**Kick-off: remotely driven camera robot**

Our customer is a start-up that develops displays for people who drive machines remotely. It needs a battery-powered tracked research robot with four fisheye cameras and a lidar, from which its software draws the robot as seen from any side. University labs are waiting for the first units. We expect to build ten a year.

What it must do:

- Pass a doorway 800 mm wide. Stand no taller than 1 m, and be no longer than 1 m in any posture.
- Weigh 50 kg at most, so that two people can lift it, and carry 5 kg of users' equipment.
- Drive at 0.5 m/s, turn on the spot, climb and hold on 15° ramps, and get over a single 100 mm step. Keep 25 mm free under the body.
- Run a 90-minute session on one charge, and longer on a charging lead. Changing the battery takes five minutes and one tool.
- Carry the customer's equipment: four USB cameras (58 x 29 x 44 mm, 185° lenses), a lidar 85 mm across and 144 mm high, a laptop of 290 x 200 x 20 mm, eight sealed sensors 50 mm across, and a camera that watches the floor ahead.
- Show the floor along each flank to two of the four cameras. Leave the lidar's level view free all round.
- Work indoors, in unlit and dusty rooms.
- Have an emergency stop to ISO 13850 that a standing person can strike from above. The computer stays on. The robot also stops within 0.5 s of losing its commands.

Labs will repair it themselves with hand tools.

The cost aim is €15,000 a robot without the customer's equipment, and €8,000 for all tooling. Processes and suppliers are open.

## Design

## Short to turn, long to climb

1. **Load case.** I size at the limits: 50 + 5 = 55 kg, or 540 N. A 15° ramp asks 140 N, and rolling at 10% adds 52 N. At the belt's pitch radius of 57.3 mm that is 192 x 0.0573 / 2 = 5.5 N m a side. Turning on 320 mm of ground length, with friction 0.8, takes 0.8 x 540 x 0.32 / 4 = 35 N m. Over the 380 mm between the main belts that is 91 N, or 5.2 N m a side.

2. **Two main tracks and two swinging sub-tracks.** A step wants a long footing. A fixed track with 550 mm on the ground would need 9.0 N m a side to turn, more than a 90 W motor gives continuously here. So the main wheels stand 320 mm apart, and a 230 mm sub-track beside each main track swings about the front axle from 0° (folded back) to 210°. Laid forward it makes the footing 550 mm. At 210° its idler drops 230 x sin 30° = 115 mm, enough for the step.

3. **One motor swings both.** Lifting the front of a 50 kg robot needs 490 x 173 / 550 = 154 N at the idlers, or 35 N m. A 90 W motor with a 400:1 worm head gives 0.23 x 400 x 0.45 = 41 N m. A second motor would add 2.3 kg and have to be kept in step. The worm head's hollow shaft rides on both swing shafts, so no third bore needs lining up; a sheet bracket leads its torque to the deck. With the whole 80 N m peak on one side, the 6 mm key bears 80,000 / 9 / (2.5 x 30) = 119 MPa.

4. **Track drive.** A 90 W motor with a 40:1 planetary head gives 0.23 x 40 x 0.85 = 7.8 N m, rated at 7.5, and 92 rpm: 0.55 m/s. A twin hub joins the main track's front wheel to the sub-track's driving wheel, so the sub-tracks need no drive motors.

## Belts that stay on and come off

5. **Woven core, moulded horns.** A 0.3 mm steel strip would bend at 200,000 x 0.3 / 114.6 = 524 MPa at every wheel, too much for a welded joint. I use an endless aramid core in natural rubber. Horns inside, 20 mm apart, both drive and guide the belt. At 300 N a run the main belt stretches 300 / (60 x 40) = 0.125%, or 1.3 mm.

6. **Wheels that run in.** Each drive wheel and idler moves 18 mm inward, so that its belt slides on from the side; a jack screw then sets the tension.

7. **Belt pull stays off the gearhead.** The 600 N pull goes through two bearings in an aluminium carrier. Only the outer plate holds a sub-track's frame to its swing hub, so that plate is 8 mm thick; the inner one is 2 mm.

## A hull and body without dies

8. **Plate sides, folded sheet between.** Two 8 mm 6061 plates carry the axles. A 2 mm folded pan and a flat deck close the box. A welded hull would need its bores machined after welding. Above, two folded cheeks carry the mid deck, and the lower box's end walls brace them against sway.

9. **The tooling aim sets the processes.** Ten robots a year cannot repay dies or castings. The only dedicated moulds are the two for the belts. One drum serves all eight wheels, sixteen to a robot. The superstructure is standard 30 x 30 profile.

## Seeing the floor beside itself

10. **Cameras on the corners of a 600 mm frame.** In the middle of each side, a camera would see the next flank across the robot's own posts and lamps. At a corner, a lens 628 mm up and tilted 50° sees back along a flank for 628 x tan 50° / cos 45° = 1.06 m, longer than the robot. Tilt is set by hand and clamped, 0 to 60°; motors would cost money and add nothing between sessions.

11. **Lidar on top.** Four pillars lift it through the lid of the white box. Its head begins at 795 mm. The next highest piece, a lens set level, ends at 743 mm, and the bends of the camera cables stay below 776 mm.

12. **Light.** Four 8 W LED lamps, sealed by O-rings, stand in split clamps. Two look down in front and two forward along the sides.

## Power, stops and cables

13. **Battery.** 25.9 V x 15 Ah = 388 Wh. Electronics take about 99 W with losses, lamps 32, brakes and contactor 20, driving about 40: roughly 190 W, or 2 hours.

14. **Stops.** Two latching buttons lie in series in the supply of the contactor coil and the brakes. One stands on the top tray, the other on the upper box. The computer, cameras and lidar are fed through another breaker.

15. **Cables.** Camera cables run in clips along the frame and the tray, and hang inside the frame to the right-hand one of two USB hubs, which stand behind side ports. Rubber trims line the boxes' cable openings.

## Making

- **Laser and brake, 5052:** pan, cheeks, boxes, tray, covers, belt guards, brackets. Inside bend radius equals the sheet's thickness.
- **Laser, flat 6061:** deck, mid deck, thin track plates, lamp, lidar and corner plates.
- **Router, 6061:** hull sides and the sub-tracks' outer plates.
- **Lathe:** drums, hubs, carriers, spacers, lamp bodies; 42CrMo4 for the swing hubs, swing shafts and drive shafts; acetal for rollers and lamp guards.
- **Mill:** clamps, camera stands and cradles.
- **Saw:** profile rails and posts.
- **Moulded:** belts, round bought cores.
- **Bought:** gearmotors, bearings, seals, battery, drivers, converters, contactor, switches, white box, LED modules, fasteners.

## Assembly and service

1. Build each hull side complete with drive, main track and sub-track.
2. Screw the left side into the pan, slide the worm gearmotor onto its shaft, then slide in the right side.
3. Add the drivers, then the deck with the battery tray and the belt guards.
4. Fit the lower box, cheeks, mid deck with posts, and upper box.
5. Add lamps and sensors, then the top frame, laptop, white box and lidar.
6. Fit the cameras, and plug and clip the cables.
7. Close the switch panel, slide in the battery and close its door.

For service, the battery leaves through the rear after four M4 screws, and the control board lies behind the switch panel. To change a main belt, take off the sub-track, then the belt guard by its four M4 screws, then the side plate.

## Check against the brief

- **Doorway 800 mm:** met; about 680 mm over the lenses at their widest tilt.
- **Height and length 1 m:** met; 868 mm, and about 810 mm with sub-tracks forward.
- **Mass 50 kg:** to be weighed; estimates run from 42 to 45 kg.
- **5 kg load:** included in the drive sizing; carried on the rear of the mid deck, which still needs strap slots for it.
- **Speed:** met, 0.55 m/s; down a ramp the controller allows only 0.1 m/s, for the stop's sake.
- **15° ramp:** met, 5.5 of 7.5 N m. The brakes hold 2 x 0.15 x 40 / 0.0573 = 209 N against 140.
- **Turning on the spot:** with sub-tracks folded, 5.2 N m to turn and 1.5 to roll, of 7.5. To be tested, because the two belts of a side run at one speed on different radii and scrub. Laid forward, it calls on peak torque.
- **100 mm step:** the geometry gives 115 mm; to be tested.
- **25 mm under the body:** met, 27.8 mm under the screw heads.
- **90 minutes:** about 2 hours calculated; to be tested. The charging inlet takes 10 A x 25.9 V = 259 W, more than the 190, so a session on the lead runs on.
- **Battery change:** one hex key; time to be tested.
- **Customer's equipment:** met; every unit has its mount.
- **Two cameras a flank:** to be tested. Each flank lies in the field of two cameras. A cable hanging outside the frame would hide part of the floor, so below the frame the camera cables stay within 213 mm of the robot's middle, and the sub-tracks reach 287.
- **Lidar's view:** met; 52 mm clear of the lenses and about 20 mm of the camera cables.
- **Dark and dust:** unlit rooms are missed toward the rear, as every lamp shines down or forward: rearward lamps must be added. The lamps are sealed, and the bearings are to be ordered with seals. Dusty rooms are missed: the body has open ports and vents, so dust reaches the electronics. Every opening needs a filter or a sealed cable entry, and the converter cover's front a filter that comes off, so that the cover still slides to the rear. This costs some cooling, so the converters' temperature must be tested with the filters in. The filters' areas have to be worked out, and entries that let the USB plugs through.
- **Emergency stop:** the top button stands 675 mm up; ISO 13850 still to be assessed. Loss of commands opens the contactor after 0.3 s. On the level the brakes then need 55 x 0.55 / 209 = 0.14 s; to be tested. Down a 15° ramp at full speed they need 55 x 0.55 / (209 - 140) = 0.44 s, which misses the 0.5 s. By a tilt sensor on the control board, the controller therefore limits the descent to 0.1 m/s: 0.3 + 55 x 0.1 / 69 = 0.38 s, before the contactor's and brakes' own delays, which are to be tested. The sensor acts only once the robot tilts: driven over the edge at full speed, it misses the 0.5 s until it has slowed. An edge sensor in front must slow it first. These times leave out the motors' rotors: their inertia must be added from the maker's data, and the 0.3 s cut if the sum passes 0.5.
- **Hand-tool repair:** screwed throughout, but pressed bearings need a press, so spare drive shafts and hull sides come with theirs fitted, and spare twin and idler hubs with their shaft or axle in place too.
- **Cost:** not costed. Quotes for the parts and the two belt moulds must be set against €15,000 and €8,000. The common drum, folded sheet, profile, hand-set cameras and single swing motor serve it.

Weak spots, open until the change, test or assessment named is done:

- A full-brake stop facing down a 15° ramp has no margin. With the centre of mass estimated 283 mm up, 209 N gives 59 N m, and 42 kg holds the rear down with the same 59. On the level it is 61, hardly more: a brake that grips a little harder can lift the rear there too, but 0.5 x 42 x 0.55² = 6 J cannot topple the robot, which takes 15. Lay the sub-tracks forward before the slope. If the tilt sensor finds them folded on it, the controller slows the robot gently by its motors, and drives on only when they are forward. Until the edge sensor is in, a full-speed stop just past the edge can topple it.
- The belts are open, and a finger can reach them. The side plates cover the run-in at each wheel from outside, but leave 50 mm open below the deck. There a fixed guard of 2 mm sheet, within the deck's edge, covers each main belt's upper run; what stays in reach, at the guards' ends and from under the hull too, has to be assessed.
- A swinging sub-track passes the side lamps by about 4 mm. It can crush a hand there or at the deck's edge: while it swings free, the controller holds it to a low torque limit, to be tested, and backs it off when it is blocked.
- Belt tension draws the idler inward by an estimated 1.3 mm, which leaves about as much at the deck's edge. The gap must be measured at full tension, and the edge cut back if they touch.
- The three motor leads fit each other's sockets, so they are labelled at both ends, and their plugs are coded at the control board; the two track motors are alike. Leads swapped there would drive the wrong track, so the motors' sockets must be coded too.

## Dust, light and edges come next

The model that follows doesn't have the filters, sealed cable entries, rearward lamps, edge sensor, strap slots and coded motor sockets yet. They hold up its release, and so do the tests of the stop and of the swing's torque limit, and the assessment of what hands can reach.

design.py (build123d, millimetres) builds the pieces and their assembly, and ends with product, the parts list, where each made piece names the folder of its shop programs. Its other words: bodies: what moves as one, the first standing still; joins: how the copies of a body hold; joints: a tree, each at 0 in the pose drawn; stops: copies that meet at the end of a range; couples: gears, screws, belts and cables; rolls: how it runs on the floor; cables: drawn only; order: each copy with the way it comes from, and how far; show: about six seconds of the product at work; along: threaded on before the wire is fixed; yearly: how many are made in a year; spec: the ratings, loads, sizes and flows of such a product; drives: what moves each axis; tools: tool points with their payload. Part 1 of 4:

FILE: design.py
"""Tracked teleoperation robot: two main tracks, two folded sub-tracks, four fisheye cameras and a lidar. X forward, Y left, Z up."""
import math
from contextlib import contextmanager

from build123d import *


# Running gear
AXLE_Z, FRONT_X, REAR_X = 74, 160, -160
MAIN_CENTRES, SUB_CENTRES = FRONT_X - REAR_X, 230
IDLER_X = FRONT_X - SUB_CENTRES
MAIN_Y, SUB_Y = 190, 246  # middles of the belts
BELT_W, MAIN_LUGS, SUB_LUGS = 42, 25, 21  # each belt runs between its side plates
LUG_ROOT, LUG_TOP, LUG_H = 16, 12, 10
PITCH, TEETH, PITCH_R, WHEEL_R, CORE_T, CORE_W = 20, 18, 57.3, 56, 0.8, 40  # the core lies on the pitch line
CARCASS_R, MOULD_RIB = AXLE_Z - LUG_H, 1.5  # a rib of the mould between each two horns carries the core, and leaves a groove
HORN_L, HORN_W, HORN_H, HORN_TAPER = 10, 12, 5, 20  # the horns inside a belt drive it and guide it
POCKET_L, POCKET_W, POCKET_H, POCKET_R = 11, HORN_W + 1, HORN_H + 1, 3  # their pockets in a wheel
DRUM_W, DRUM_WEB, DRUM_RIM, DRUM_RING, DRUM_PCD, DRUM_HOLE = 18, 3, 2, 96, 80, 12
SPIGOT_D, FLANGE_D, FLANGE_T, WHEEL_PCD, KEY_HOLE = 52, 76, 6, 64, 8  # a hex key reaches the carrier's screws through the key holes
SPIGOT_FIT, FLANGE_BACK = SPIGOT_D - 0.05, DRUM_WEB + FLANGE_T
PLATE_D, SPACER_D, SPACER_L, ROLLER_D = 112, 12, 44, 44
MAIN_PLATE_T, SUB_INNER_T, SUB_OUTER_T = 2, 2, 8  # the outer plate alone holds a sub-track against its belt's pull
SUB_POCKET, HUB_POCKET_R, HUB_POCKET_W, HUB_POCKET_ARC = 6, 41, 22, 200  # depth of the pockets in its inner face, and the one ahead of the hub
IDLER_POCKETS, IDLER_POCKET_R = [(-213, y, 100, 38) for y in (-31, 31)], 16  # the two beside the yoke: x, y, length, width
SPACER_X, SPACER_UP, ROLLER_DOWN = 70, 36, WHEEL_R - ROLLER_D / 2
UPPER_SPACER_X = 50  # their screws' heads lie off the circles of the sub-track's
SUB_ROLLERS_BACK, JACK_POST_BACK = (74, 140), 140  # behind the swing axis
SLACKEN, TAKE_UP = 18, 2  # a wheel's travel in and out from its running place; the horns clear the rims after 16
YOKE_T, YOKE_H, YOKE_REACH = 3, 20, 60
JACK_WINDOW = (-119, 0, 27, 52)  # a spanner's way to the sub-track's jack screw: x, y, length, width
SWING_HUB_D, SWING_PCD, SWING_SCREWS, SWING_HUB_Y, SWING_HUB_L = 54, 43, 8, 239, 43
SWING_HUB_FACE = SUB_Y + SPACER_L / 2 + SUB_OUTER_T - SWING_HUB_Y
SWING_RANGE = 210
CARRIER_D, CARRIER_T, NOSE_D, NOSE_END, MOTOR_PCD = 82, 14, 44, 191.5, 70
JACK_BLOCK_X, JACK_BLOCK_W, JACK_BLOCK_PITCH = -211, 12, 24
DRIVE_SHAFT_Y, DRIVE_INNER_Y, DRIVE_OUTER_Y, DRIVE_HUB_Y, DRIVE_HUB_END, DRIVE_BOSS = 149.5, 153.5, 177, 193, 217, 28
SOCKET_L, MOTOR_SOCKETS = 22, (92, 113)  # the bore for the gearmotor's shaft; its power and signal sockets, from its flange
TWIN_HUB_Y, TWIN_INNER_Y, TWIN_OUTER_Y, TWIN_HUB_END, SET_SCREW_Y = 172, 176, SWING_HUB_Y - 7, 252, 39
DRIVE_KEY, WORM_KEY, SWING_KEY = (5, 22, 204.5), (6, 36, 23), (6, 36, 259.5)  # DIN 6885 A: width, length, y of the middle
SENSOR_D, SENSOR_L, SENSOR_EAR_T, SENSOR_HOLES, SENSOR_SET = 44, 18, 3, [(0, -29), (0, 29)], 22  # the swing's absolute angle sensor

# Hull: its ends lie 4 inside the belts' carcass, so that the tracks meet a step first
HULL_X, HULL_Y, HULL_Z, HULL_TOP, HULL_CHAMFER = 220, 168, 30, 180, 24
PAN_T, SIDE_T, SIDE_POCKET = 2, 8, 6
SIDE_IN, SIDE_MID, FLOOR_Z = HULL_Y - SIDE_T, HULL_Y - SIDE_T / 2, HULL_Z + PAN_T
JACK_Y = SIDE_IN - CARRIER_T / 2
DECK_X, DECK_Y, DECK_T, DECK_OPENING = 236, 216, 2, (-165, 130, 85)
DECK_Z = HULL_TOP + DECK_T
FLOOR_SCREWS_X, END_SCREWS_Z, DECK_SCREWS_X, CHEEK_SCREWS_X = (-110, -35, 35, 110), (105, 150), (-205, 205), (-170, -60, 54, 104, 153)
WORM_SIDE, WORM_LUGS = 32, [(x, up) for x in (-28, 28) for up in (-22, 48)]  # the gearbox's side face, and its holes from the swing axis
TORQUE_T, TORQUE_X, TORQUE_H, TORQUE_LIP, TORQUE_SCREWS = 2, (120, 202), 138, 28, [(170, 14), (192, 14)]
BATTERY_X, BATTERY, BATTERY_Z, BATTERY_PLUG = -138, (150, 200, 54), 121, (-75, 34)  # it lies over the track motors; its socket's y and height
BAY_LIP, BAY_EDGE, BAY_SCREWS = 16, 128, [(x, y) for x in (-190, -90) for y in (-120, 120)]  # the battery's tray
HATCH_Y, HATCH_SILL, HATCH, HATCH_Z, HATCH_HOLES = 106, 117, (252, 72), 143, [(y, z) for y in (-117, 117) for z in (-22, 22)]  # the battery's door in the rear wall
PAD, PAD_T = (180, 44), 10  # the door's pad, squeezed by 30%
BELT_GUARD_X, BELT_GUARD_Y, BELT_GUARD_Z, BELT_GUARD_T = 200, (194, 215), 132, 2  # its lower edge lies just over the main track plate, and its ends within the belt's outline
BELT_GUARD_SCREWS = [(x, 204) for x in (-180, -60, 60, 180)]
DRIVERS, DRIVER, DRIVER_HOLES = [(55, 95), (55, -95)], (80, 90, 26), [(-34, -38), (34, 38)]

# Body
CHEEK_X, CHEEK_Y, CHEEK_T, CHEEK_TOP, CHEEK_FOOT_Y, CHEEK_LIP_Y = (-200, 164), 140, 2, 330, 196, 114
CHEEK_WINDOWS, WINDOW_Z = [(-110, 88), (26, 88), (122, 64)], 266
BOX_T = 1.2
LOWER_X, LOWER_Y, LOWER_H = (-196, 160), 108, 143
BULKHEAD_LIP, BULKHEAD_SCREWS = 18, [(x, y) for x in (-207, 171) for y in (-95, 95)]  # the lower box's end walls are screwed to the mid deck
LOWER_SCREWS = [(x, y) for x in (-180, 145) for y in (-92, 92)]
LOWER_WAY, MID_WAY = (-25, 0, 70, 110), (-45, 0, 80, 130)  # cable ways: x, y, length, width
DOOR_Z, DOOR_OPENING, DOOR, DOOR_HOLES = 244, (160, 90), (190, 108), [(y, z) for y in (-88, 88) for z in (-35, 35)]  # in the rear wall of the lower box
PANEL_D, PANEL_Y, PANEL_Z = 22.4, 45, 270  # 22 mm panel holes
WALL_WAY, WALL_WAY_D = (-130, 285), 20  # x and z of a grommet in each side wall, behind the cheek's window
BOARD_AT, BOARD, BOARD_T, STANDOFF_H = (-134, 14), (100, 120), 1.6, 8
BOARD_HOLES = [(x, y) for x in (-45, 45) for y in (-55, 55)]
BOARD_PLUGS = {"supply": (-43, -40), "side right lamp": (-43, -24), "front right lamp": (-43, -12), "stop": (-43, 0), "top stop": (-43, 12), "front left lamp": (-43, 24), "side left lamp": (-43, 36),
               "track driver": (43, 42), "left motor": (43, 24), "swing motor": (43, 5), "right motor": (43, -14), "swing sensor": (43, -29), "swing driver": (43, -41), "contactor": (28, -50)}
BREAKER_AT, CONTACTOR_AT, UNIT_HOLES = (-135, -77), (60, -40), [(-18, 0), (18, 0)]
MID_X, MID_Y, MID_T = (-310, 225), 142, 3
MID_Z = CHEEK_TOP + MID_T
MID_WINDOWS = [(80, 0, 120, 170), (-274, 0, 48, 96)]  # x, y, length, width
MID_SCREW_Y, MID_SCREW_X, UPPER_SCREWS_X, CROSS_SCREW_Y = 126, -180, (-70, 140), 100
UPPER_X, UPPER_Y, UPPER_H, UPPER_FOOT = (-100, 190), 112, 65, 25
UPPER_Z = MID_Z + UPPER_H
UPPER_PORT, STOP_AT = (-45, 28, 90, 34), (150, -68)  # port: x, height, length, width
HUB, HUB_Y, FRONT_WAY = (96, 38, 46), 89, (150, 22, 44, 100)  # a USB hub stands behind each port, with its sockets outward
COVER_X, COVER_Y, COVER_H, COVER_FOOT, COVER_MOUTH = (-95, 60), 85, 132, 22, 102
COVER_SCREWS = [(x, y) for x in (-70, 35) for y in (-98, 98)]
CONVERTERS, CONVERTER_WAY = [(x, -20) for x in (-64, -18, 28)], (-18, 58, 120, 26)

# Rails: 30 x 30 slotted profile, slot 8.2, M6 nuts, M8 core
RAIL, SLOT_W, SLOT_LIP, SLOT_INSIDE, SLOT_DEPTH, CORE_HOLE = 30, 8.2, 2, 16.5, 9.25, 6.8
BORE_DEPTH, BORE_D, CORE_TAP = 9.5, 14, 22
POSTS_X, POST_Y, POST_L, SIDE_RAIL_Z = (-120, 210), 175, 240, 480
POST_Z = MID_Z + RAIL
FRAME_X, FRAME, FRAME_Z = 12, 600, POST_Z + POST_L
FRAME_RAIL_L, FRAME_TOP = FRAME - 2 * RAIL, FRAME_Z + RAIL
REAR_RAIL_X, REAR_RAIL_L, REAR_RAIL_SCREW_Y = -230, 430, 60
TRAY_X, TRAY_T, TRAY_RIM, TRAY_SCREWS_X = (-133, 237), 2, 26, (-80, 180)
TRAY_Y, TRAY_Z = POST_Y + RAIL / 2 + TRAY_T, FRAME_TOP + TRAY_T
BRACKET, BRACKET_T, BRACKET_HOLE = 28, 4, 18
SHELF_X, SHELF_Y, SHELF_DROP, SHELF_SCREWS_X = (-68, 180), 112, 36, (-50, 150)
SHELF_LIP, TOP_STOP_AT = 11, (-105, 90)  # the second stop button stands on the tray, behind the white box
LAPTOP_X, LAPTOP, LAPTOP_STRAPS_X, LAPTOP_PAD_T = 75, (290, 200, 20), (-20, 150), 3

# White box and lidar
TOP_X, TOP_BOX, TOP_LID, TOP_H, TOP_BASE_H, TOP_WALL, LID_SCREW = 54, 214, 220, 104, 78, 3, 95
LIDAR_D, LIDAR_BASE_H, LIDAR_H, LIDAR_HOLE = 85, 71, 144, 24
PILLAR_PITCH, PILLAR_L, LIDAR_PLATE, LIDAR_PLATE_T = 100, 83, 120, 3
LIDAR_Z = TRAY_Z + TOP_WALL + PILLAR_L + LIDAR_PLATE_T
INTERFACE_AT, RADIO_AT, TOP_WAY = (0, 0), (0, -78), (-72, 0)

# Corner cameras
CORNER_T, CORNER_LEG, CORNER_SCREWS = 3, 120, (195, 230)
PIVOT_R, PIVOT_H, HEAD_R, STAND_T, CRADLE_T, STAND_SCREWS = 350, 35, 27, 10, 14, (-18, 4)
PIVOT_Z = FRAME_TOP + CORNER_T + PIVOT_H
TILT, TILT_MOST, LOCK_R, LOCK_ANGLE = 50, 60, 17, -60
PLATFORM_X, PLATFORM_UNDER, PLATFORM_TOP = (-12, 46), 28, 32.5
CAMERA_X, CAMERA, CAMERA_SCREWS = -11, (58, 29, 44), [(36, 16), (36, -16), (0, -16)]
OPTIC_H = PLATFORM_TOP + CAMERA[1] / 2

# Lamps and sensor pods
BEZEL_D, BEZEL_L, LAMP_D, LAMP_STRAIGHT, LAMP_NECK, HANDLE_D, HANDLE_L, CAP_L, GUARD_D = 74, 30, 70, 85, 112, 42, 140, 6, 88
BEZEL_THREAD, HANDLE_THREAD, FINE_PITCH, GLASS_D, GLASS_T, LIP_T, MODULE_D, MODULE_SEAT = 66, 38, 1.5, 62, 4, 3, 56, 24
MODULE_L = 60
HEAD_FACE = LIP_T + GLASS_T + 1.6  # the O-ring is squeezed by a fifth
CLAMP_H, CLAMP_D, CLAMP_W, CLAMP_T, CLAMP_SLIT, CLAMP_PINCH, CLAMP_FOOT, CLAMP_HOLE, CLAMP_RELIEF = 50, 48, 36, 26, 3, 32, 10, 7, 1.5
MOUNT_T, LAMP_PLATE_Y, LAMP_PLATE_Z, LAMP_PLATE_SCREW_Y = 3, 140, (250, 408), 122
LAMP_PLATE_X = POSTS_X[1] + RAIL / 2
MOUNT_FACE = LAMP_PLATE_X + MOUNT_T
FRONT_LAMP_Y, FRONT_LAMP_Z, FRONT_CLAMPS_Z = 83, 153, (279, 333)
SIDE_LAMP_X, SIDE_LAMP_Y, SIDE_CLAMPS_X, SIDE_POD_X = -34, 252, (-213, -273), -243
SIDE_SHELF_X, SIDE_SHELF_Y, SIDE_SHELF_T, SIDE_SHELF_SCREWS_Y = (-294, -192), (166, 294), 5, (180, 203)
SIDE_SHELF_TOP = CHEEK_TOP - RAIL
POD_D, POD_X, POD_H, POD_HOLE, POD_FOOT_T, POD_LEAD = 50, (-25, 55), 32, 32, 4, (-12, 61)
MAST_Z, MAST_REACH, MAST_SCREWS_Z, FRONT_POD_X, FRONT_PODS_Z = (295, 488), 300, (312, 390), 277, (339, 445)
REAR_POD_X, REAR_POD_Y, POST_POD_Z = -292, 100, 536
HOOD_T, HOOD_X, HOOD_Y, HOOD_Z, HOOD_TAB_Z, HOOD_SCREW, FLOOR_CAMERA_X = 3, (246, 312), 37, (160, 225), 278, (18, 264), 280

# Cable clips
CLIP_H = 8  # from the foot to the cable
TRAY_CLIP_Y, UNDER_CLIP_Y, BACK_CLIP_X, DROP_CLIP_X, CHEEK_CLIPS_Z = 180, 11, FRAME_X - (FRAME - RAIL) / 2, -195, (205, 228)

EDGE_BREAK, SMALL_HOLE = 0.3, 32  # on cut edges that a hand meets; holes up to this size are filled by a screw, nut, button or grommet, and stay square
CLINCH = {4: 5.4, 5: 6.4}  # holes for self-clinching nuts
CLEAR = {3: 3.4, 4: 4.5, 5: 5.5, 6: 6.6, 8: 9}
COARSE = {3: 0.5, 4: 0.7, 5: 0.8, 6: 1, 8: 1.25}
# The ring of a bearing that turns against its load is pressed; the other slides.
PRESS_FIT = {15: 15.01, 25: 25.01, 32: 31.98, 37: 36.98}  # k6 on shafts, N7 in bores
SLIDE_FIT = {15: 14.99, 20: 19.99, 25: 24.99, 32: 32.01, 37: 37.01}  # g6 on shafts, H7 in bores
BEARINGS = {"6002": (15, 20.4, 32, 9), "6804": (20, 23.8, 32, 7), "6805": (25, 28.8, 37, 7)}
X, Y, Z = Vector(1, 0, 0), Vector(0, 1, 0), Vector(0, 0, 1)
BASE = (Align.CENTER, Align.CENTER, Align.MIN)
SIDES = (1, -1)

# Keyed sockets of the bought units: the middle of each mouth, and the way it faces
HUB_PORTS = {(column, row): ((20 * column - 30, HUB[1] / 2, UPPER_PORT[1] + 14 * row - 7), Y) for column in range(4) for row in range(2)}
SOCKETS = {
    "USB hub": HUB_PORTS | {name: ((x, -HUB[1] / 2, z), -Y) for name, x, z in (("in", -10, 12), ("on", 10, 12), ("inner port", 10, 34), ("upstream", 30, 34))},
    "Breaker block": {"in": ((-2, 15, 60), Z), "drives": ((22, 12, 60), Z), "converters": ((22, -10, 60), Z), "board": ((-15, 25, 27), Y)},
    "Contactor": {"in": ((-15, -15, 60), Z), "left": ((-30, 12, 39), -X), "right": ((-30, -4, 39), -X), "coil": ((-30, -16, 52), -X)},
    "Converter": {"in": ((-7, 45, 67), Y), "on": ((7, 45, 67), Y), "out": ((0, 45, 22), Y)},
    "Lidar interface": {"in": ((-35, 8, 14), -X), "Ethernet": ((-35, -8, 14), -X), "lidar": ((0, 0, 28), Z)},
    "Wireless adapter": {"USB": ((-35, 0, 10), -X)},
    "Floor camera": {"USB": ((-26, 0, 22), -X)},
}


# Sketches and features that several pieces share
def half_section(*corners):
    """The half section of a round piece from (diameter, z) corners; a third number is the corner's chamfer."""
    spots, points = [Vector(c[0] / 2, c[1]) for c in corners], []
    for i, (corner, here) in enumerate(zip(corners, spots)):
        near = (spots[i - 1], spots[(i + 1) % len(spots)])
        points += [here + (p - here).normalized() * corner[2] for p in near] if len(corner) > 2 else [here]
    with BuildSketch(Plane.XZ) as section:
        with BuildLine():
            Polyline(*[p for p, q in zip(points, points[1:] + points) if (p - q).length > 1e-6], close=True)
        make_face()
    return section.sketch


def bent_section(plane, t, *corners):
    """The section of sheet bent at a radius of t: corners lie on one face, and the metal on their left."""
    line = [Vector(*c) for c in corners]
    ways = [(b - a).normalized() for a, b in zip(line, line[1:])]
    lefts = [Z.cross(w) for w in ways]
    other = [p + (a + b) * (t / (1 + a.dot(b))) for p, a, b in zip(line, lefts[:1] + lefts, lefts + lefts[-1:])]
    with BuildSketch(plane) as section:
        with BuildLine():
            Polyline(*line, *reversed(other), close=True)
        make_face()
        for p, q, a, b in zip(line[1:], other[1:], ways, ways[1:]):
            for spot, radius in zip((p, q) if a.cross(b).Z > 0 else (q, p), (2 * t, t)):
                fillet(section.vertices().sort_by_distance(spot)[0], radius)
    return section.sketch


def edges_broken(sheet, t, size):
    """A sheet with its cut edges broken on both faces. Size 0 gives it as it leaves the brake."""
    def cut(edge):
        normals = [face.normal_at(edge @ 0.5) for face in part.faces() if edge in face.edges()]
        return abs(normals[0].dot(normals[-1])) < 0.1 and abs(edge.length - t) > 0.01 and not (edge.is_closed and 2 * edge.radius <= SMALL_HOLE)

    with BuildPart() as part:
        add(sheet)
        if size:
            chamfer(part.edges().filter_by(cut), size)
    return part.part


def bent_strip(section, t, edge, **extent):
    """A bent section at its length, with its edges broken before it meets the flanges across it."""
    with BuildPart() as part:
        extrude(section, **extent)
    return edges_broken(part.part, t, edge)


def drill(spots, d, depth, way=-Z):
    """Holes from the spots along way."""
    with Locations(*[Plane(Vector(*p), z_dir=way) for p in spots]):
        Cylinder(d / 2, depth, align=BASE, mode=Mode.SUBTRACT)


def tap(spots, size, depth, way=-Z):
    """Blind tapped holes, drilled three pitches deeper."""
    drill(spots, size, depth, way)
    drill(spots, round(size - COARSE[size], 1), depth + math.ceil(3 * COARSE[size]), way)


def window(plane, x, y, length, width, radius, depth):
    """A rounded opening or pocket, cut into the plane."""
    with BuildSketch(plane) as outline:
        with Locations((x, y)):
            RectangleRounded(length, width, radius)
    extrude(outline.sketch, amount=-depth, mode=Mode.SUBTRACT)


def keyseat(key, d, start):
    """DIN 6885 keyseat on the +x side of a shaft that begins at start."""
    width, length, middle = key
    with BuildSketch(Plane.YZ.offset(key_floor(width, d))) as seat:
        with Locations((0, middle - start)):
            SlotOverall(length, width, rotation=90)
    extrude(seat.sketch, amount=width, mode=Mode.SUBTRACT)


def key_floor(width, d):
    return d / 2 - width / 2 - 0.5


def keyway_top(width, d):
    return d / 2 + width / 2 - 0.2


def keyway(width, d, z0, z1):
    """DIN 6885 keyway on the +x side of a bore."""
    with Locations((0, 0, z0)):
        Box(keyway_top(width, d), width, z1 - z0, align=(Align.MIN, Align.CENTER, Align.MIN), mode=Mode.SUBTRACT)


def turned(x, y, angle):
    spot = Vector(x, y).rotate(Axis.Z, angle)
    return spot.X, spot.Y


def circle_of(pcd, count, z=0, start=45):
    return [(*turned(pcd / 2, 0, start + 360 * k / count), z) for k in range(count)]


def at_height(spots, z, origin=(0, 0)):
    return [(origin[0] + x, origin[1] + y, z) for x, y in spots]


def square(pitch):
    return [(x * pitch / 2, y * pitch / 2) for x in SIDES for y in SIDES]


def mid(span):
    return (span[0] + span[1]) / 2


def length_of(span):
    return span[1] - span[0]


def on_loop(centres, s):
    """The place at s along a belt's pitch line, rearward from the top of its front wheel; its y points out of the loop."""
    half = centres + PITCH * TEETH / 2
    run = s % half
    turn = max(run - centres, 0) * 360 / (PITCH * TEETH)
    return Rot(0, 0, 180 * (s // half % 2)) * Pos(centres / 2 - min(run, centres), 0) * Rot(0, 0, turn) * Pos(0, PITCH_R)


def pitches(centres):
    return round(2 * centres / PITCH) + TEETH


def tension_slot(x, y, d):
    """The slot in which a round of d at (x, y) moves with its wheel."""
    with Locations((x + (SLACKEN - TAKE_UP) / 2, y)):
        SlotCenterToCenter(SLACKEN + TAKE_UP, d, mode=Mode.SUBTRACT)


# Belts and wheels
def tread_outline(centres, lugs):
    with BuildSketch() as tread:
        SlotCenterToCenter(centres, 2 * CARCASS_R)
        for k in range(lugs):
            root, top = CARCASS_R - PITCH_R, AXLE_Z - PITCH_R
            with Locations(on_loop(centres, PITCH + k * pitches(centres) * PITCH / lugs)):
                Polygon((-LUG_ROOT / 2, root - 1), (LUG_ROOT / 2, root - 1), (LUG_TOP / 2, top), (-LUG_TOP / 2, top), align=None)
        SlotCenterToCenter(centres, 2 * WHEEL_R, mode=Mode.SUBTRACT)
    return tread.sketch


def belt_core(centres):  # woven endless, without a seam; drawn as it lies on its wheels
    with BuildPart() as part:
        with BuildSketch():
            SlotCenterToCenter(centres, 2 * PITCH_R + CORE_T)
            SlotCenterToCenter(centres, 2 * PITCH_R - CORE_T, mode=Mode.SUBTRACT)
        extrude(amount=CORE_W / 2, both=True)
    return part.part


def horn():  # it points along z from the belt's inner face
    sunk = 0.3
    grow = 2 * sunk * math.tan(math.radians(HORN_TAPER))
    with BuildPart() as part:
        with BuildSketch(Plane.XY.offset(-sunk)):
            Rectangle(HORN_L + grow, HORN_W + grow)
        extrude(amount=HORN_H + sunk, taper=HORN_TAPER)
    return part.part


def belt(centres, lugs):  # rubber, moulded round its core
    with BuildPart() as part:
        extrude(tread_outline(centres, lugs), amount=BELT_W / 2, both=True)
        with Locations(*[on_loop(centres, k * PITCH) * Pos(0, WHEEL_R - PITCH_R) * Rot(90, 0, 0) for k in range(pitches(centres))]):
            add(horn())
        with Locations(*[on_loop(centres, (k + 0.5) * PITCH) for k in range(pitches(centres))]):
            Box(MOULD_RIB, CORE_T + 1, BELT_W, align=(Align.CENTER, Align.MAX, Align.CENTER), mode=Mode.SUBTRACT)
        add(belt_core(centres), mode=Mode.SUBTRACT)
    return part.part


def make_main_belt():
    return belt(MAIN_CENTRES, MAIN_LUGS)


def make_sub_track_belt():
    return belt(SUB_CENTRES, SUB_LUGS)


def make_main_belt_core():
    return belt_core(MAIN_CENTRES)


def make_sub_track_belt_core():
    return belt_core(SUB_CENTRES)


def horn_pocket():  # at the top of a wheel, and open past its rim
    with BuildSketch() as pocket:
        slope, past = math.tan(math.radians(HORN_TAPER)), 2
        flank = [(POCKET_L / 2 - POCKET_H * slope, WHEEL_R - POCKET_H), (POCKET_L / 2 + past * slope, WHEEL_R + past)]
        Polygon(*flank, *[(-x, y) for x, y in reversed(flank)], align=None)
        fillet(pocket.vertices().group_by(Axis.Y)[0], POCKET_R)
    return pocket.sketch


def make_drum():  # half a wheel, with half of each pocket; z = 0 at the wheel's middle
    outer, recess, ring = 2 * WHEEL_R, 2 * (WHEEL_R - DRUM_RIM), POCKET_W / 2 + DRUM_RIM
    with BuildPart() as part:
        revolve(half_section((SPIGOT_D, 0, 0.5), (outer, 0), (outer, DRUM_W, 1), (recess, DRUM_W, 0.3), (recess, ring), (DRUM_RING, ring), (DRUM_RING, DRUM_WEB), (SPIGOT_D, DRUM_WEB, 0.5)), Axis.Z)
        with BuildSketch():
            with PolarLocations(0, TEETH):
                add(horn_pocket())
        extrude(amount=POCKET_W / 2, mode=Mode.SUBTRACT)
        drill(circle_of(WHEEL_PCD, 4, DRUM_WEB), CLEAR[4], DRUM_WEB)
        drill(circle_of(WHEEL_PCD, 4, DRUM_WEB, 0), KEY_HOLE, DRUM_WEB)
        drill(circle_of(DRUM_PCD, 8, DRUM_WEB, 22.5), DRUM_HOLE, DRUM_WEB)
    return part.part


def make_drive_hub():  # z = 0 at the wheel's middle
    web, end, lip = DRIVE_HUB_Y - MAIN_Y, DRIVE_HUB_END - MAIN_Y, -DRUM_WEB - 1.5
    with BuildPart() as part:
        revolve(half_section((NOSE_D + 2, lip, 0.5), (SPIGOT_FIT, lip, 0.5), (SPIGOT_FIT, DRUM_WEB), (FLANGE_D, DRUM_WEB, 0.5), (FLANGE_D, FLANGE_BACK, 0.5), (DRIVE_BOSS, FLANGE_BACK),
                             (DRIVE_BOSS, end, 0.5), (15, end, 0.3), (15, web, 0.5), (NOSE_D + 2, web)), Axis.Z)
        keyway(DRIVE_KEY[0], 15, web, end)
        drill(circle_of(WHEEL_PCD, 4, FLANGE_BACK), 4, FLANGE_T)
        drill(circle_of(WHEEL_PCD, 4, FLANGE_BACK, 0), KEY_HOLE, FLANGE_T)
    return part.part


def make_twin_hub():  # carries the main track's front wheel and the sub-track's driving wheel
    main, sub, end = MAIN_Y - TWIN_HUB_Y, SUB_Y - TWIN_HUB_Y, TWIN_HUB_END - TWIN_HUB_Y
    inner, outer, large, small = TWIN_INNER_Y - TWIN_HUB_Y, TWIN_OUTER_Y - TWIN_HUB_Y, PRESS_FIT[37], PRESS_FIT[32]
    with BuildPart() as part:
        revolve(half_section((large, 0, 0.5), (SPIGOT_FIT, 0, 0.5), (SPIGOT_FIT, main + DRUM_WEB), (FLANGE_D, main + DRUM_WEB, 0.5), (FLANGE_D, main + FLANGE_BACK), (42, main + FLANGE_BACK),
                             (42, sub - FLANGE_BACK), (FLANGE_D, sub - FLANGE_BACK), (FLANGE_D, sub - DRUM_WEB, 0.5), (SPIGOT_FIT, sub - DRUM_WEB), (SPIGOT_FIT, end, 0.5), (42, end, 0.5),
                             (42, outer + 9), (28.5, outer + 9, 0.5), (28.5, outer + 7), (small, outer + 7), (small, outer - 1), (33, outer - 2), (33, inner + 9), (large, inner + 9),
                             (large, inner), (39, inner), (39, inner - 1.6), (large, inner - 1.6)), Axis.Z)
        drill(circle_of(WHEEL_PCD, 4, main + DRUM_WEB), 4, FLANGE_T, Z)
        drill(circle_of(WHEEL_PCD, 4, sub - DRUM_WEB), 4, FLANGE_T)
    return part.part


def make_idler_hub():  # two 6002 bearings and a DIN 472 circlip
    seat = PRESS_FIT[32]
    with BuildPart() as part:
        revolve(half_section((seat, -15, 0.5), (40, -15, 0.5), (40, -5), (SPIGOT_FIT, -5, 0.5), (SPIGOT_FIT, DRUM_WEB), (FLANGE_D, DRUM_WEB, 0.5), (FLANGE_D, FLANGE_BACK, 0.5), (40, FLANGE_BACK), (40, 14, 0.5),
                             (27, 14, 0.5), (27, 11), (seat, 11), (seat, -11), (33.7, -11), (33.7, -12.3), (seat, -12.3)), Axis.Z)
        drill(circle_of(WHEEL_PCD, 4, FLANGE_BACK), 4, FLANGE_T)
    return part.part


def make_idler_axle():
    shoulder, end, seat = SPACER_L / 2 - YOKE_T - 0.1, SPACER_L / 2 - 0.5, SLIDE_FIT[15]
    with BuildPart() as part:
        revolve(half_section((0, -end), (10, -end, 0.3), (10, -shoulder), (seat, -shoulder, 0.5), (seat, -2), (19, -2), (19, 2), (seat, 2),
                             (seat, shoulder, 0.5), (10, shoulder), (10, end, 0.3), (0, end)), Axis.Z)
        for s in SIDES:
            tap([(0, 0, s * end)], 6, 14, -s * Z)
    return part.part


def make_roller():  # the horns run in its groove
    width, bore, groove = SPACER_L - 1, SPACER_D + 0.2, ROLLER_D - 2 * POCKET_H
    near, far = (width - POCKET_W) / 2, (width + POCKET_W) / 2
    with BuildPart() as part:
        revolve(half_section((36, 0, 0.5), (ROLLER_D, 0, 1.5), (ROLLER_D, near), (groove, near), (groove, far), (ROLLER_D, far), (ROLLER_D, width, 1.5),
                             (36, width, 0.5), (36, width - 10), (bore, width - 10, 0.5), (bore, 10, 0.5), (36, 10)), Axis.Z)
    return part.part


def pillar(length):
    with BuildPart() as part:
        revolve(half_section((0, 0), (SPACER_D, 0, 0.5), (SPACER_D, length, 0.5), (0, length)), Axis.Z)
        tap([(0, 0, 0)], 5, 12, Z)
        tap([(0, 0, length)], 5, 12)
    return part.part


def make_spacer():
    return pillar(SPACER_L)


def make_jack_post():
    with BuildPart() as part:
        revolve(half_section((0, 0), (16, 0, 0.5), (16, SPACER_L, 0.5), (0, SPACER_L)), Axis.Z)
        tap([(0, 0, 0)], 5, 12, Z)
        tap([(0, 0, SPACER_L)], 5, 12)
        with Locations((7, 0, SPACER_L / 2)):
            Box(2, 16, 14, align=(Align.MIN, Align.CENTER, Align.CENTER), mode=Mode.SUBTRACT)  # seat of the locknut
        drill([(8, 0, SPACER_L / 2)], 6, 16, -X)
    return part.part


def yoke_slot():
    with BuildSketch() as slot:
        with Locations((-10, 0)):
            SlotCenterToCenter(20, 10.2)
    return slot.sketch


def make_yoke():  # the idler's axle lies at the origin
    back, half = YOKE_REACH + YOKE_T, SPACER_L / 2
    with BuildPart() as part:
        extrude(bent_section(Plane.XZ, YOKE_T, (-14, -half), (back, -half), (back, half), (-14, half)), amount=YOKE_H / 2, both=True)
        extrude(yoke_slot(), amount=half, both=True, mode=Mode.SUBTRACT)
    return part.part


# Track plates
MAIN_ROLLERS = [(k * SPACER_X, -ROLLER_DOWN) for k in (-1, 0, 1)]
MAIN_SPACERS = [*MAIN_ROLLERS, (-UPPER_SPACER_X, SPACER_UP), (UPPER_SPACER_X, SPACER_UP)]
SUB_ROLLERS = [(-back, s * ROLLER_DOWN) for back in SUB_ROLLERS_BACK for s in SIDES]  # either run may bear on a step
CARRIER_SCREWS = [(0, s * WHEEL_PCD / 2) for s in SIDES]


def make_main_track_plate():
    with BuildPart() as part:
        with BuildSketch():
            SlotCenterToCenter(MAIN_CENTRES, PLATE_D)
            with Locations((FRONT_X, 0)):
                Circle(FLANGE_D / 2 + 1, mode=Mode.SUBTRACT)
            tension_slot(REAR_X, 0, DRIVE_BOSS + 2)
        extrude(amount=MAIN_PLATE_T)
        drill(at_height(MAIN_SPACERS, 0), CLEAR[5], MAIN_PLATE_T, Z)
        drill(at_height(CARRIER_SCREWS, 0, (REAR_X, 0)), KEY_HOLE + 2 * TAKE_UP, MAIN_PLATE_T, Z)
    return part.part


def sub_plate(thickness, bore):
    with BuildPart() as part:
        with BuildSketch():
            with Locations((-SUB_CENTRES / 2, 0)):
                SlotCenterToCenter(SUB_CENTRES, PLATE_D)
            Circle(bore / 2, mode=Mode.SUBTRACT)
            tension_slot(-SUB_CENTRES, 0, CLEAR[6])
        extrude(amount=thickness)
        drill(at_height([*SUB_ROLLERS, (-JACK_POST_BACK, 0)], 0), CLEAR[5], thickness, Z)
    return part.part


def make_sub_track_inner_plate():
    with BuildPart() as part:
        add(sub_plate(SUB_INNER_T, FLANGE_D + 2))
        window(Plane.XY.offset(SUB_INNER_T), *JACK_WINDOW, 4, SUB_INNER_T)
    return part.part


def make_sub_track_outer_plate():
    with BuildPart() as part:
        add(sub_plate(SUB_OUTER_T, 32))
        chamfer(part.faces().sort_by(Axis.Z)[-1].outer_wire().edges(), 1.5)
        chamfer(part.edges().group_by(Axis.Z)[-1].filter_by(lambda e: e.is_closed and e.radius == 16), 0.5)
        drill(circle_of(SWING_PCD, SWING_SCREWS, SUB_OUTER_T), 4, SUB_OUTER_T)
        with BuildSketch():
            SlotArc(Edge.make_circle(HUB_POCKET_R, start_angle=-HUB_POCKET_ARC / 2, end_angle=HUB_POCKET_ARC / 2), HUB_POCKET_W)
        extrude(amount=SUB_POCKET, mode=Mode.SUBTRACT)
        for pocket in IDLER_POCKETS:
            window(Plane.XY, *pocket, IDLER_POCKET_R, -SUB_POCKET)
    return part.part


def make_swing_hub():  # its nose clamps the inner ring of the 6804
    face = SWING_HUB_FACE
    with BuildPart() as part:
        revolve(half_section((18, 0, 0.5), (27.5, 0, 2), (27.5, 5), (31.95, 5, 0.5), (31.95, face), (SWING_HUB_D, face, 0.3), (SWING_HUB_D, face + 4, 0.5),
                             (32, face + 4), (32, SWING_HUB_L, 1), (18, SWING_HUB_L, 0.3)), Axis.Z)
        keyway(SWING_KEY[0], 18, 0, SWING_HUB_L)
        drill(circle_of(SWING_PCD, SWING_SCREWS, face + 4), CLEAR[4], 4)
    return part.part


# Shafts and carriers
def make_swing_shaft():  # z is the distance from the robot's middle
    end, small, large = SWING_HUB_Y + SWING_HUB_L - 0.5, SLIDE_FIT[20], SLIDE_FIT[25]
    with BuildPart() as part:
        revolve(half_section((0, 1), (17.98, 1, 1), (17.98, SIDE_IN - 6), (small, SIDE_IN - 4), (small, SIDE_IN - 1.3), (19, SIDE_IN - 1.3), (19, SIDE_IN), (small, SIDE_IN), (small, SIDE_IN + 7),
                             (23, SIDE_IN + 7), (23, TWIN_INNER_Y - 2), (large, TWIN_INNER_Y), (large, TWIN_INNER_Y + 7), (28, TWIN_INNER_Y + 7), (28, TWIN_INNER_Y + 11), (20, TWIN_INNER_Y + 19),
                             (20, TWIN_OUTER_Y - 9), (23, TWIN_OUTER_Y - 4), (23, TWIN_OUTER_Y), (small, TWIN_OUTER_Y), (small, SWING_HUB_Y - 0.5, 0.3), (17.98, SWING_HUB_Y - 0.5),
                             (17.98, end, 0.5), (0, end)), Axis.Z)
        keyseat(WORM_KEY, 18, 0)
        keyseat(SWING_KEY, 18, 0)
        tap([(0, 0, end)], 6, 16)
    return part.part


def make_drive_shaft():
    inner, outer, end = (y - DRIVE_SHAFT_Y for y in (DRIVE_INNER_Y + 7, DRIVE_OUTER_Y, DRIVE_HUB_END - 0.5))
    with BuildPart() as part:
        revolve(half_section((12, 0, 0.5), (PRESS_FIT[25], 0, 0.5), (PRESS_FIT[25], inner), (28, inner), (28, outer - 3), (19, outer - 3), (19, outer), (PRESS_FIT[15], outer), (PRESS_FIT[15], outer + 9),
                             (14.98, outer + 10), (14.98, end, 0.5), (0, end), (0, SOCKET_L), (12, SOCKET_L)), Axis.Z)
        keyway(4, 12, 0, SOCKET_L - 3)
        drill([(14, 0, SOCKET_L - 3)], CLEAR[4], 14, -X)  # run-out of the keyway
        keyseat(DRIVE_KEY, 15, DRIVE_SHAFT_Y)
        tap([(0, 0, end)], 6, 13)
    return part.part


def make_seal_sleeve():
    length = DRIVE_HUB_Y - DRIVE_OUTER_Y - 9
    with BuildPart() as part:
        revolve(half_section((15.02, 0, 0.3), (20, 0, 0.5), (20, length, 0.5), (15.02, length, 0.3)), Axis.Z)
    return part.part


CARRIER_Y = SIDE_IN - CARRIER_T


def make_drive_carrier():  # it covers its slots in the hull side
    inner, outer, end = (y - CARRIER_Y for y in (DRIVE_INNER_Y, DRIVE_OUTER_Y + 9, NOSE_END))
    large, small = SLIDE_FIT[37], SLIDE_FIT[32]
    with BuildPart() as part:
        revolve(half_section((40, 0, 0.5), (CARRIER_D, 0, 0.5), (CARRIER_D, CARRIER_T, 0.5), (NOSE_D, CARRIER_T), (NOSE_D, end, 1), (28, end, 0.5), (28, outer), (small, outer),
                             (small, inner + 8.5, 0.5), (large, inner + 8.5), (large, inner), (39, inner), (39, inner - 1.6), (large, inner - 1.6), (large, 3.5, 0.5), (40, 3.5)), Axis.Z)
        drill(circle_of(MOTOR_PCD, 4), 5, CARRIER_T, Z)
        drill(at_height(CARRIER_SCREWS, 0), 6, CARRIER_T, Z)
        tap([(-CARRIER_D / 2, 0, CARRIER_T / 2)], 6, 15, X)  # for the jack screw
    return part.part


JACK_BLOCK_HOLES = [(0, s * JACK_BLOCK_PITCH / 2) for s in SIDES]


def make_jack_block():  # the jack screw bears on it, and draws the carrier rearward
    with BuildPart() as part:
        with BuildSketch():
            RectangleRounded(JACK_BLOCK_W, JACK_BLOCK_PITCH + 12, 2)
        extrude(amount=CARRIER_T)
        drill(at_height(JACK_BLOCK_HOLES, 0), CLEAR[5], CARRIER_T, Z)
        drill([(JACK_BLOCK_W / 2, 0, CARRIER_T / 2)], CLEAR[6], JACK_BLOCK_W, -X)
    return part.part


# Hull
SIDE_POCKETS = [(0, 67, 396, 46), (10, 2, 230, 48)]  # x, height over the axles, length, width


def hull_side():  # y = 0 at the axles, z = 0 at the inner face
    end, low, high, cut = HULL_X - PAN_T, FLOOR_Z - AXLE_Z, HULL_TOP - AXLE_Z, HULL_CHAMFER - 1
    with BuildPart() as part:
        with BuildSketch() as outline:
            Polygon((-end, high), (-end, low + cut), (cut - end, low), (end - cut, low), (end, low + cut), (end, high), align=None)
            fillet(outline.vertices().filter_by_position(Axis.Y, low, 0), 4)
            tension_slot(REAR_X, 0, NOSE_D + 0.2)
            for _, up in CARRIER_SCREWS:
                tension_slot(REAR_X, up, CLEAR[6])
            with Locations((FRONT_X, 0)):
                Circle(14, mode=Mode.SUBTRACT)
        extrude(amount=SIDE_T)
        drill([(FRONT_X, 0, 0)], PRESS_FIT[32], 7, Z)  # 6804 bearing
        for x, up, length, width in SIDE_POCKETS:
            window(Plane.XY, x, up, length, width, 8, -SIDE_POCKET)
        drill(at_height(MAIN_SPACERS, 0), CLEAR[5], SIDE_T, Z)
        drill(at_height(JACK_BLOCK_HOLES, 0, (JACK_BLOCK_X, 0)), 5, SIDE_T, Z)
        tap([(x, low, SIDE_T / 2) for x in FLOOR_SCREWS_X], 4, 11, Y)
        tap([(x, high, SIDE_T / 2) for x in DECK_SCREWS_X + CHEEK_SCREWS_X], 4, 12, -Y)
        for s in SIDES:
            tap([(s * end, z - AXLE_Z, SIDE_T / 2) for z in END_SCREWS_Z], 4, 11, -s * X)
    return part.part


def make_hull_side_right():
    with BuildPart() as part:
        add(hull_side())
        drill(at_height(SENSOR_HOLES, 0, (FRONT_X, 0)), 4, SIDE_T, Z)
    return part.part


def make_hull_side_left():
    with BuildPart() as part:
        mirror(hull_side(), Plane.XY)
    return part.part


def make_belly_pan(edge=EDGE_BREAK):
    high, cut = HULL_TOP - HULL_Z, HULL_CHAMFER
    with BuildPart() as part:
        extrude(bent_section(Plane.XZ, PAN_T, (-HULL_X, high), (-HULL_X, cut), (cut - HULL_X, 0), (HULL_X - cut, 0), (HULL_X, cut), (HULL_X, high)), amount=HULL_Y, both=True)
        drill([(x, s * SIDE_MID, 0) for x in FLOOR_SCREWS_X for s in SIDES], CLEAR[4], PAN_T, Z)
        for end in SIDES:
            drill([(end * HULL_X, s * SIDE_MID, z - HULL_Z) for z in END_SCREWS_Z for s in SIDES], CLEAR[4], PAN_T, -end * X)
        drill([p for driver in DRIVERS for p in at_height(DRIVER_HOLES, 0, driver)], CLEAR[4], PAN_T, Z)
        window(Plane.YZ.offset(PAN_T - HULL_X), 0, high, 2 * HATCH_Y, 2 * (HULL_TOP - HATCH_SILL), 6, PAN_T)  # the battery's way
        drill([(-HULL_X, y, HATCH_Z + z - HULL_Z) for y, z in HATCH_HOLES], CLINCH[4], PAN_T, X)
        drill([(-HULL_X, s * JACK_Y, AXLE_Z - HULL_Z) for s in SIDES], 13, PAN_T, X)  # the jack screws' heads
    return edges_broken(part.part, PAN_T, edge)


def make_battery_door():
    with BuildPart() as part:
        add(pad(*HATCH, PAN_T, 6))
        drill(at_height(HATCH_HOLES, 0), CLEAR[4], PAN_T, Z)
    return part.part


def make_torque_bracket():  # the worm gearbox rides on the swing shafts, and this arm leads its torque to the deck; the origin lies over the swing axis, where their faces meet
    with BuildPart() as part:
        extrude(bent_section(Plane.YZ.offset(TORQUE_X[0] - FRONT_X), TORQUE_T, (TORQUE_T, -TORQUE_H), (TORQUE_T, 0), (-TORQUE_LIP, 0)), amount=length_of(TORQUE_X), dir=X)
        drill([(0, 0, AXLE_Z - HULL_TOP)], 34, TORQUE_T, Y)
        drill([(x, 0, AXLE_Z + up - HULL_TOP) for x, up in WORM_LUGS], CLEAR[6], TORQUE_T, Y)
        drill(at_height(TORQUE_SCREWS, 0, (-FRONT_X, -WORM_SIDE)), CLINCH[5], TORQUE_T)
    return part.part


def make_deck():
    with BuildPart() as part:
        with BuildSketch():
            RectangleRounded(2 * DECK_X, 2 * DECK_Y, 3)
        extrude(amount=DECK_T)
        window(Plane.XY.offset(DECK_T), mid(DECK_OPENING), 0, length_of(DECK_OPENING), 2 * DECK_OPENING[2], 12, DECK_T)
        drill([(x, s * SIDE_MID, 0) for x in DECK_SCREWS_X + CHEEK_SCREWS_X for s in SIDES] + at_height(BAY_SCREWS, 0), CLEAR[4], DECK_T, Z)
        drill([(x, s * y, 0) for x, y in BELT_GUARD_SCREWS for s in SIDES], CLEAR[4], DECK_T, Z)
        drill(at_height(LOWER_SCREWS, 0), CLINCH[4], DECK_T, Z)
        drill(at_height(TORQUE_SCREWS, 0), CLEAR[5], DECK_T, Z)
    return part.part


def make_battery_tray():  # it hangs from the deck at z = 0; the battery slides in against its lip
    t, half = BOX_T, BATTERY[0] / 2
    wall, low = BATTERY[1] / 2 + 2 + t, BATTERY_Z - t - HULL_TOP
    with BuildPart() as part:
        extrude(bent_section(Plane.YZ.offset(-half), t, (-BAY_EDGE, -t), (-wall, -t), (-wall, low), (wall, low), (wall, -t), (BAY_EDGE, -t)), amount=2 * (half - t), dir=X)
        extrude(bent_section(Plane.XZ, t, (-half, low), (half + t, low), (half + t, low + BAY_LIP)), amount=wall - 2 * t, both=True)
        drill(at_height(BAY_SCREWS, 0, (-BATTERY_X, 0)), CLINCH[4], t)
    return part.part


def pad(length, width, thickness, radius=4):
    with BuildPart() as part:
        with BuildSketch():
            RectangleRounded(length, width, radius)
        extrude(amount=thickness)
    return part.part


def make_battery_pad():
    return pad(*PAD, PAD_T)


def make_belt_guard(edge=EDGE_BREAK):  # it hangs from the deck at z = 0, outside a main belt's upper run
    inner, outer = BELT_GUARD_Y
    with BuildPart() as part:
        extrude(bent_section(Plane.YZ.offset(-BELT_GUARD_X), BELT_GUARD_T, (outer, BELT_GUARD_Z - HULL_TOP), (outer, 0), (inner, 0)), amount=2 * BELT_GUARD_X, dir=X)
        drill(at_height(BELT_GUARD_SCREWS, 0), CLINCH[4], BELT_GUARD_T)
    return edges_broken(part.part, BELT_GUARD_T, edge)


# Body
def make_cheek_left(edge=EDGE_BREAK):
    high, web = CHEEK_TOP - DECK_Z, CHEEK_Y - CHEEK_T
    with BuildPart() as part:
        extrude(bent_section(Plane.YZ.offset(CHEEK_X[0]), CHEEK_T, (CHEEK_LIP_Y, high - CHEEK_T), (web, high - CHEEK_T), (web, 0), (CHEEK_FOOT_Y, 0)), amount=length_of(CHEEK_X), dir=X)
        for x, d in CHEEK_WINDOWS:
            drill([(x, CHEEK_Y, WINDOW_Z - DECK_Z)], d, CHEEK_T, -Y)
        drill([(x, SIDE_MID, 0) for x in CHEEK_SCREWS_X], CLEAR[4], CHEEK_T, Z)
        drill([(x, MID_SCREW_Y, high) for x in (MID_SCREW_X, *UPPER_SCREWS_X)], CLINCH[5], CHEEK_T)
    return edges_broken(part.part, CHEEK_T, edge)


def make_cheek_right(edge=EDGE_BREAK):
    with BuildPart() as part:
        mirror(make_cheek_left(edge), Plane.XZ)
    return part.part


def folded_box(xs, half, ends, sides, edge=0):
    """Four walls folded from one face; ends and sides are the corners of the two sections."""
    with BuildPart() as part:
        add(bent_strip(bent_section(Plane.XZ, BOX_T, *ends), BOX_T, edge, amount=half - 2 * BOX_T, both=True))
        add(bent_strip(bent_section(Plane.YZ.offset(mid(xs)), BOX_T, *sides), BOX_T, edge, amount=length_of(xs) / 2 - 2 * BOX_T, both=True))
    return part.part


def footed_box(xs, half, height, foot, mouth=0, edge=0):
    """A box that stands on two feet, open below; its front wall ends at z = mouth."""
    (x0, x1), t = xs, BOX_T
    return folded_box(xs, half, [(x1, mouth), (x1, height), (x0, height), (x0, 0)], [(half + foot, t), (half, t), (half, height), (-half, height), (-half, t), (-half - foot, t)], edge)


def make_lower_box(edge=EDGE_BREAK):  # its end walls brace the cheeks against sway
    (x0, x1), top = LOWER_X, CHEEK_TOP - DECK_Z - BOX_T
    with BuildPart() as part:
        add(folded_box(LOWER_X, LOWER_Y, [(x0 - BULKHEAD_LIP, top), (x0, top), (x0, 0), (x1, 0), (x1, top), (x1 + BULKHEAD_LIP, top)],
                       [(-LOWER_Y, LOWER_H), (-LOWER_Y, 0), (LOWER_Y, 0), (LOWER_Y, LOWER_H)], edge))
        window(Plane.XY.offset(BOX_T), *LOWER_WAY, 15, BOX_T)
        drill(at_height(LOWER_SCREWS, 0) + at_height(UNIT_HOLES, 0, BREAKER_AT) + at_height(UNIT_HOLES, 0, CONTACTOR_AT), CLEAR[4], BOX_T, Z)
        drill(at_height(BOARD_HOLES, 0, BOARD_AT), 4.2, BOX_T, Z)  # M3 clinch standoffs
        window(Plane.YZ.offset(x0 + BOX_T), 0, DOOR_Z - DECK_Z, *DOOR_OPENING, 8, BOX_T)
        drill([(x0, y, DOOR_Z - DECK_Z + z) for y, z in DOOR_HOLES], CLINCH[4], BOX_T, X)
        drill(at_height(BULKHEAD_SCREWS, top), CLINCH[4], BOX_T, Z)
        drill([(WALL_WAY[0], -LOWER_Y, WALL_WAY[1] - DECK_Z)], WALL_WAY_D, 2 * LOWER_Y, Y)
    return part.part

def make_switch_panel():  # it carries the main switch and the tether inlet, and covers the control board and the breakers
    with BuildPart() as part:
        add(pad(*DOOR, BOX_T, 6))
        drill(at_height(DOOR_HOLES, 0), CLEAR[4], BOX_T, Z)
        drill([(s * PANEL_Y, PANEL_Z - DOOR_Z, 0) for s in SIDES], PANEL_D, BOX_T, Z)
    return part.part


HUB_SCREWS = [(UPPER_PORT[0] + x, s * HUB_Y) for x, _ in UNIT_HOLES for s in SIDES]
REAR_POD_SCREWS = [(REAR_POD_X, s * REAR_POD_Y + y) for s in SIDES for y in (-POD_HOLE, POD_HOLE)]
CROSS_SCREWS = [(x, s * CROSS_SCREW_Y) for x in POSTS_X for s in SIDES]
REAR_RAIL_SCREWS = [(REAR_RAIL_X, s * REAR_RAIL_SCREW_Y) for s in SIDES]


def make_mid_deck():
    with BuildPart() as part:
        with BuildSketch():
            with Locations((mid(MID_X), 0)):
                RectangleRounded(length_of(MID_X), 2 * MID_Y, 5)
        extrude(amount=MID_T)
        window(Plane.XY.offset(MID_T), *MID_WAY, 15, MID_T)
        for opening in MID_WINDOWS:
            window(Plane.XY.offset(MID_T), *opening, 15, MID_T)
        drill([(x, s * MID_SCREW_Y, 0) for x in (MID_SCREW_X, *UPPER_SCREWS_X) for s in SIDES], CLEAR[5], MID_T, Z)
        drill(at_height(CROSS_SCREWS + REAR_RAIL_SCREWS, 0), CLEAR[6], MID_T, Z)
        drill(at_height(HUB_SCREWS + BULKHEAD_SCREWS, 0), CLEAR[4], MID_T, Z)
        drill(at_height(REAR_POD_SCREWS, 0), CLINCH[5], MID_T, Z)
    return part.part


CONVERTER_HOLES = [(0, -30), (0, 30)]


def make_upper_box():
    with BuildPart() as part:
        add(footed_box(UPPER_X, UPPER_Y, UPPER_H, UPPER_FOOT))
        window(Plane.XZ.offset(UPPER_Y), *UPPER_PORT, 8, 2 * UPPER_Y)
        window(Plane.XY.offset(UPPER_H), *CONVERTER_WAY, 10, BOX_T)
        window(Plane.XY.offset(UPPER_H), *FRONT_WAY, 10, BOX_T)
        drill([(x, s * MID_SCREW_Y, 0) for x in UPPER_SCREWS_X for s in SIDES], CLEAR[5], BOX_T, Z)
        drill([(*STOP_AT, UPPER_H)], PANEL_D, BOX_T)
        drill(at_height(COVER_SCREWS, UPPER_H), CLINCH[4], BOX_T)
        drill([p for unit in CONVERTERS for p in at_height(CONVERTER_HOLES, UPPER_H, unit)], CLEAR[4], BOX_T)
    return part.part


def make_converter_cover(edge=EDGE_BREAK):  # open in front, so that it slides off to the rear under the laptop
    with BuildPart() as part:
        add(footed_box(COVER_X, COVER_Y, COVER_H, COVER_FOOT, COVER_MOUTH, edge))
        drill(at_height(COVER_SCREWS, 0), CLEAR[4], BOX_T, Z)
        with BuildSketch(Plane.YZ.offset(COVER_X[0])):  # vents
            with Locations((0, COVER_H / 2)):
                with GridLocations(18, 56, 7, 2):
                    SlotOverall(40, 5, rotation=90)
        extrude(amount=BOX_T, mode=Mode.SUBTRACT)
        if edge:
            chamfer([e for face in part.faces().filter_by(Axis.X) for vent in face.inner_wires() for e in vent.edges()], edge)
    return part.part


# Rails
def rail_outline():
    face, lip, floor = RAIL / 2, RAIL / 2 - SLOT_LIP, RAIL / 2 - SLOT_DEPTH
    slot = [(face + 1, SLOT_W / 2), (lip, SLOT_W / 2), (lip, SLOT_INSIDE / 2), (floor + 4, SLOT_INSIDE / 2), (floor, SLOT_INSIDE / 2 - 4)]
    with BuildSketch() as section:
        RectangleRounded(RAIL, RAIL, 2)
        with PolarLocations(0, 4):
            Polygon(*slot, *[(x, -y) for x, y in reversed(slot)], align=None, mode=Mode.SUBTRACT)
        with GridLocations(23.2, 23.2, 2, 2):
            RectangleRounded(4.4, 4.4, 1, mode=Mode.SUBTRACT)
        Circle(CORE_HOLE / 2, mode=Mode.SUBTRACT)
    return section.sketch


def rail(length, bores=(), tapped=False):
    """Along z from 0; the counterbores for M8 screws open toward +x."""
    with BuildPart() as part:
        extrude(rail_outline(), amount=length)
        for z in bores:
            drill([(RAIL / 2, 0, z)], BORE_D, BORE_DEPTH, -X)
            drill([(RAIL / 2, 0, z)], CLEAR[8], RAIL, -X)
        if tapped:
            drill([(0, 0, 0)], 8, CORE_TAP, Z)
            drill([(0, 0, length)], 8, CORE_TAP)
    return part.part


FRAME_RAIL_X = FRAME_X - FRAME_RAIL_L / 2
CROSS_RAIL_L, SIDE_RAIL_L = 2 * POST_Y + RAIL, length_of(POSTS_X) - RAIL


def make_frame_rail():  # its ends lie open at the frame's corners
    with BuildPart() as part:
        add(rail(FRAME_RAIL_L))
        chamfer([e for end in part.faces().filter_by(Axis.Z) for e in end.outer_wire().edges()], EDGE_BREAK)
    return part.part


def make_tray_rail():
    return rail(FRAME_RAIL_L, [x - FRAME_RAIL_X for x in POSTS_X])


def make_cross_rail():
    return rail(CROSS_RAIL_L, [RAIL / 2, CROSS_RAIL_L - RAIL / 2])


def make_side_rail():
    return rail(SIDE_RAIL_L, tapped=True)


def make_post():
    return rail(POST_L, [SIDE_RAIL_Z - POST_Z], tapped=True)


def make_rear_rail():
    return rail(REAR_RAIL_L)


# Top
def top_floor_holes(depth, origin):
    drill(at_height(square(PILLAR_PITCH), 0, origin), CLEAR[5], depth, Z)
    for unit in (INTERFACE_AT, RADIO_AT):
        drill(at_height(UNIT_HOLES, 0, (origin[0] + unit[0], unit[1])), CLEAR[4], depth, Z)
    drill(at_height([TOP_WAY], 0, origin), 30, depth, Z)


def make_tray(edge=EDGE_BREAK):  # z = 0 on the rails
    low = TRAY_T - TRAY_RIM
    with BuildPart() as part:
        extrude(bent_section(Plane.YZ.offset(TRAY_X[0]), TRAY_T, (TRAY_Y, low), (TRAY_Y, TRAY_T), (-TRAY_Y, TRAY_T), (-TRAY_Y, low)), amount=length_of(TRAY_X), dir=X)
        top_floor_holes(TRAY_T, (TOP_X, 0))
        drill(at_height([TOP_STOP_AT], 0), PANEL_D, TRAY_T, Z)
        for s in SIDES:
            drill([(x, s * TRAY_Y, -RAIL / 2) for x in TRAY_SCREWS_X], CLEAR[6], TRAY_T, -s * Y)
    return edges_broken(part.part, TRAY_T, edge)
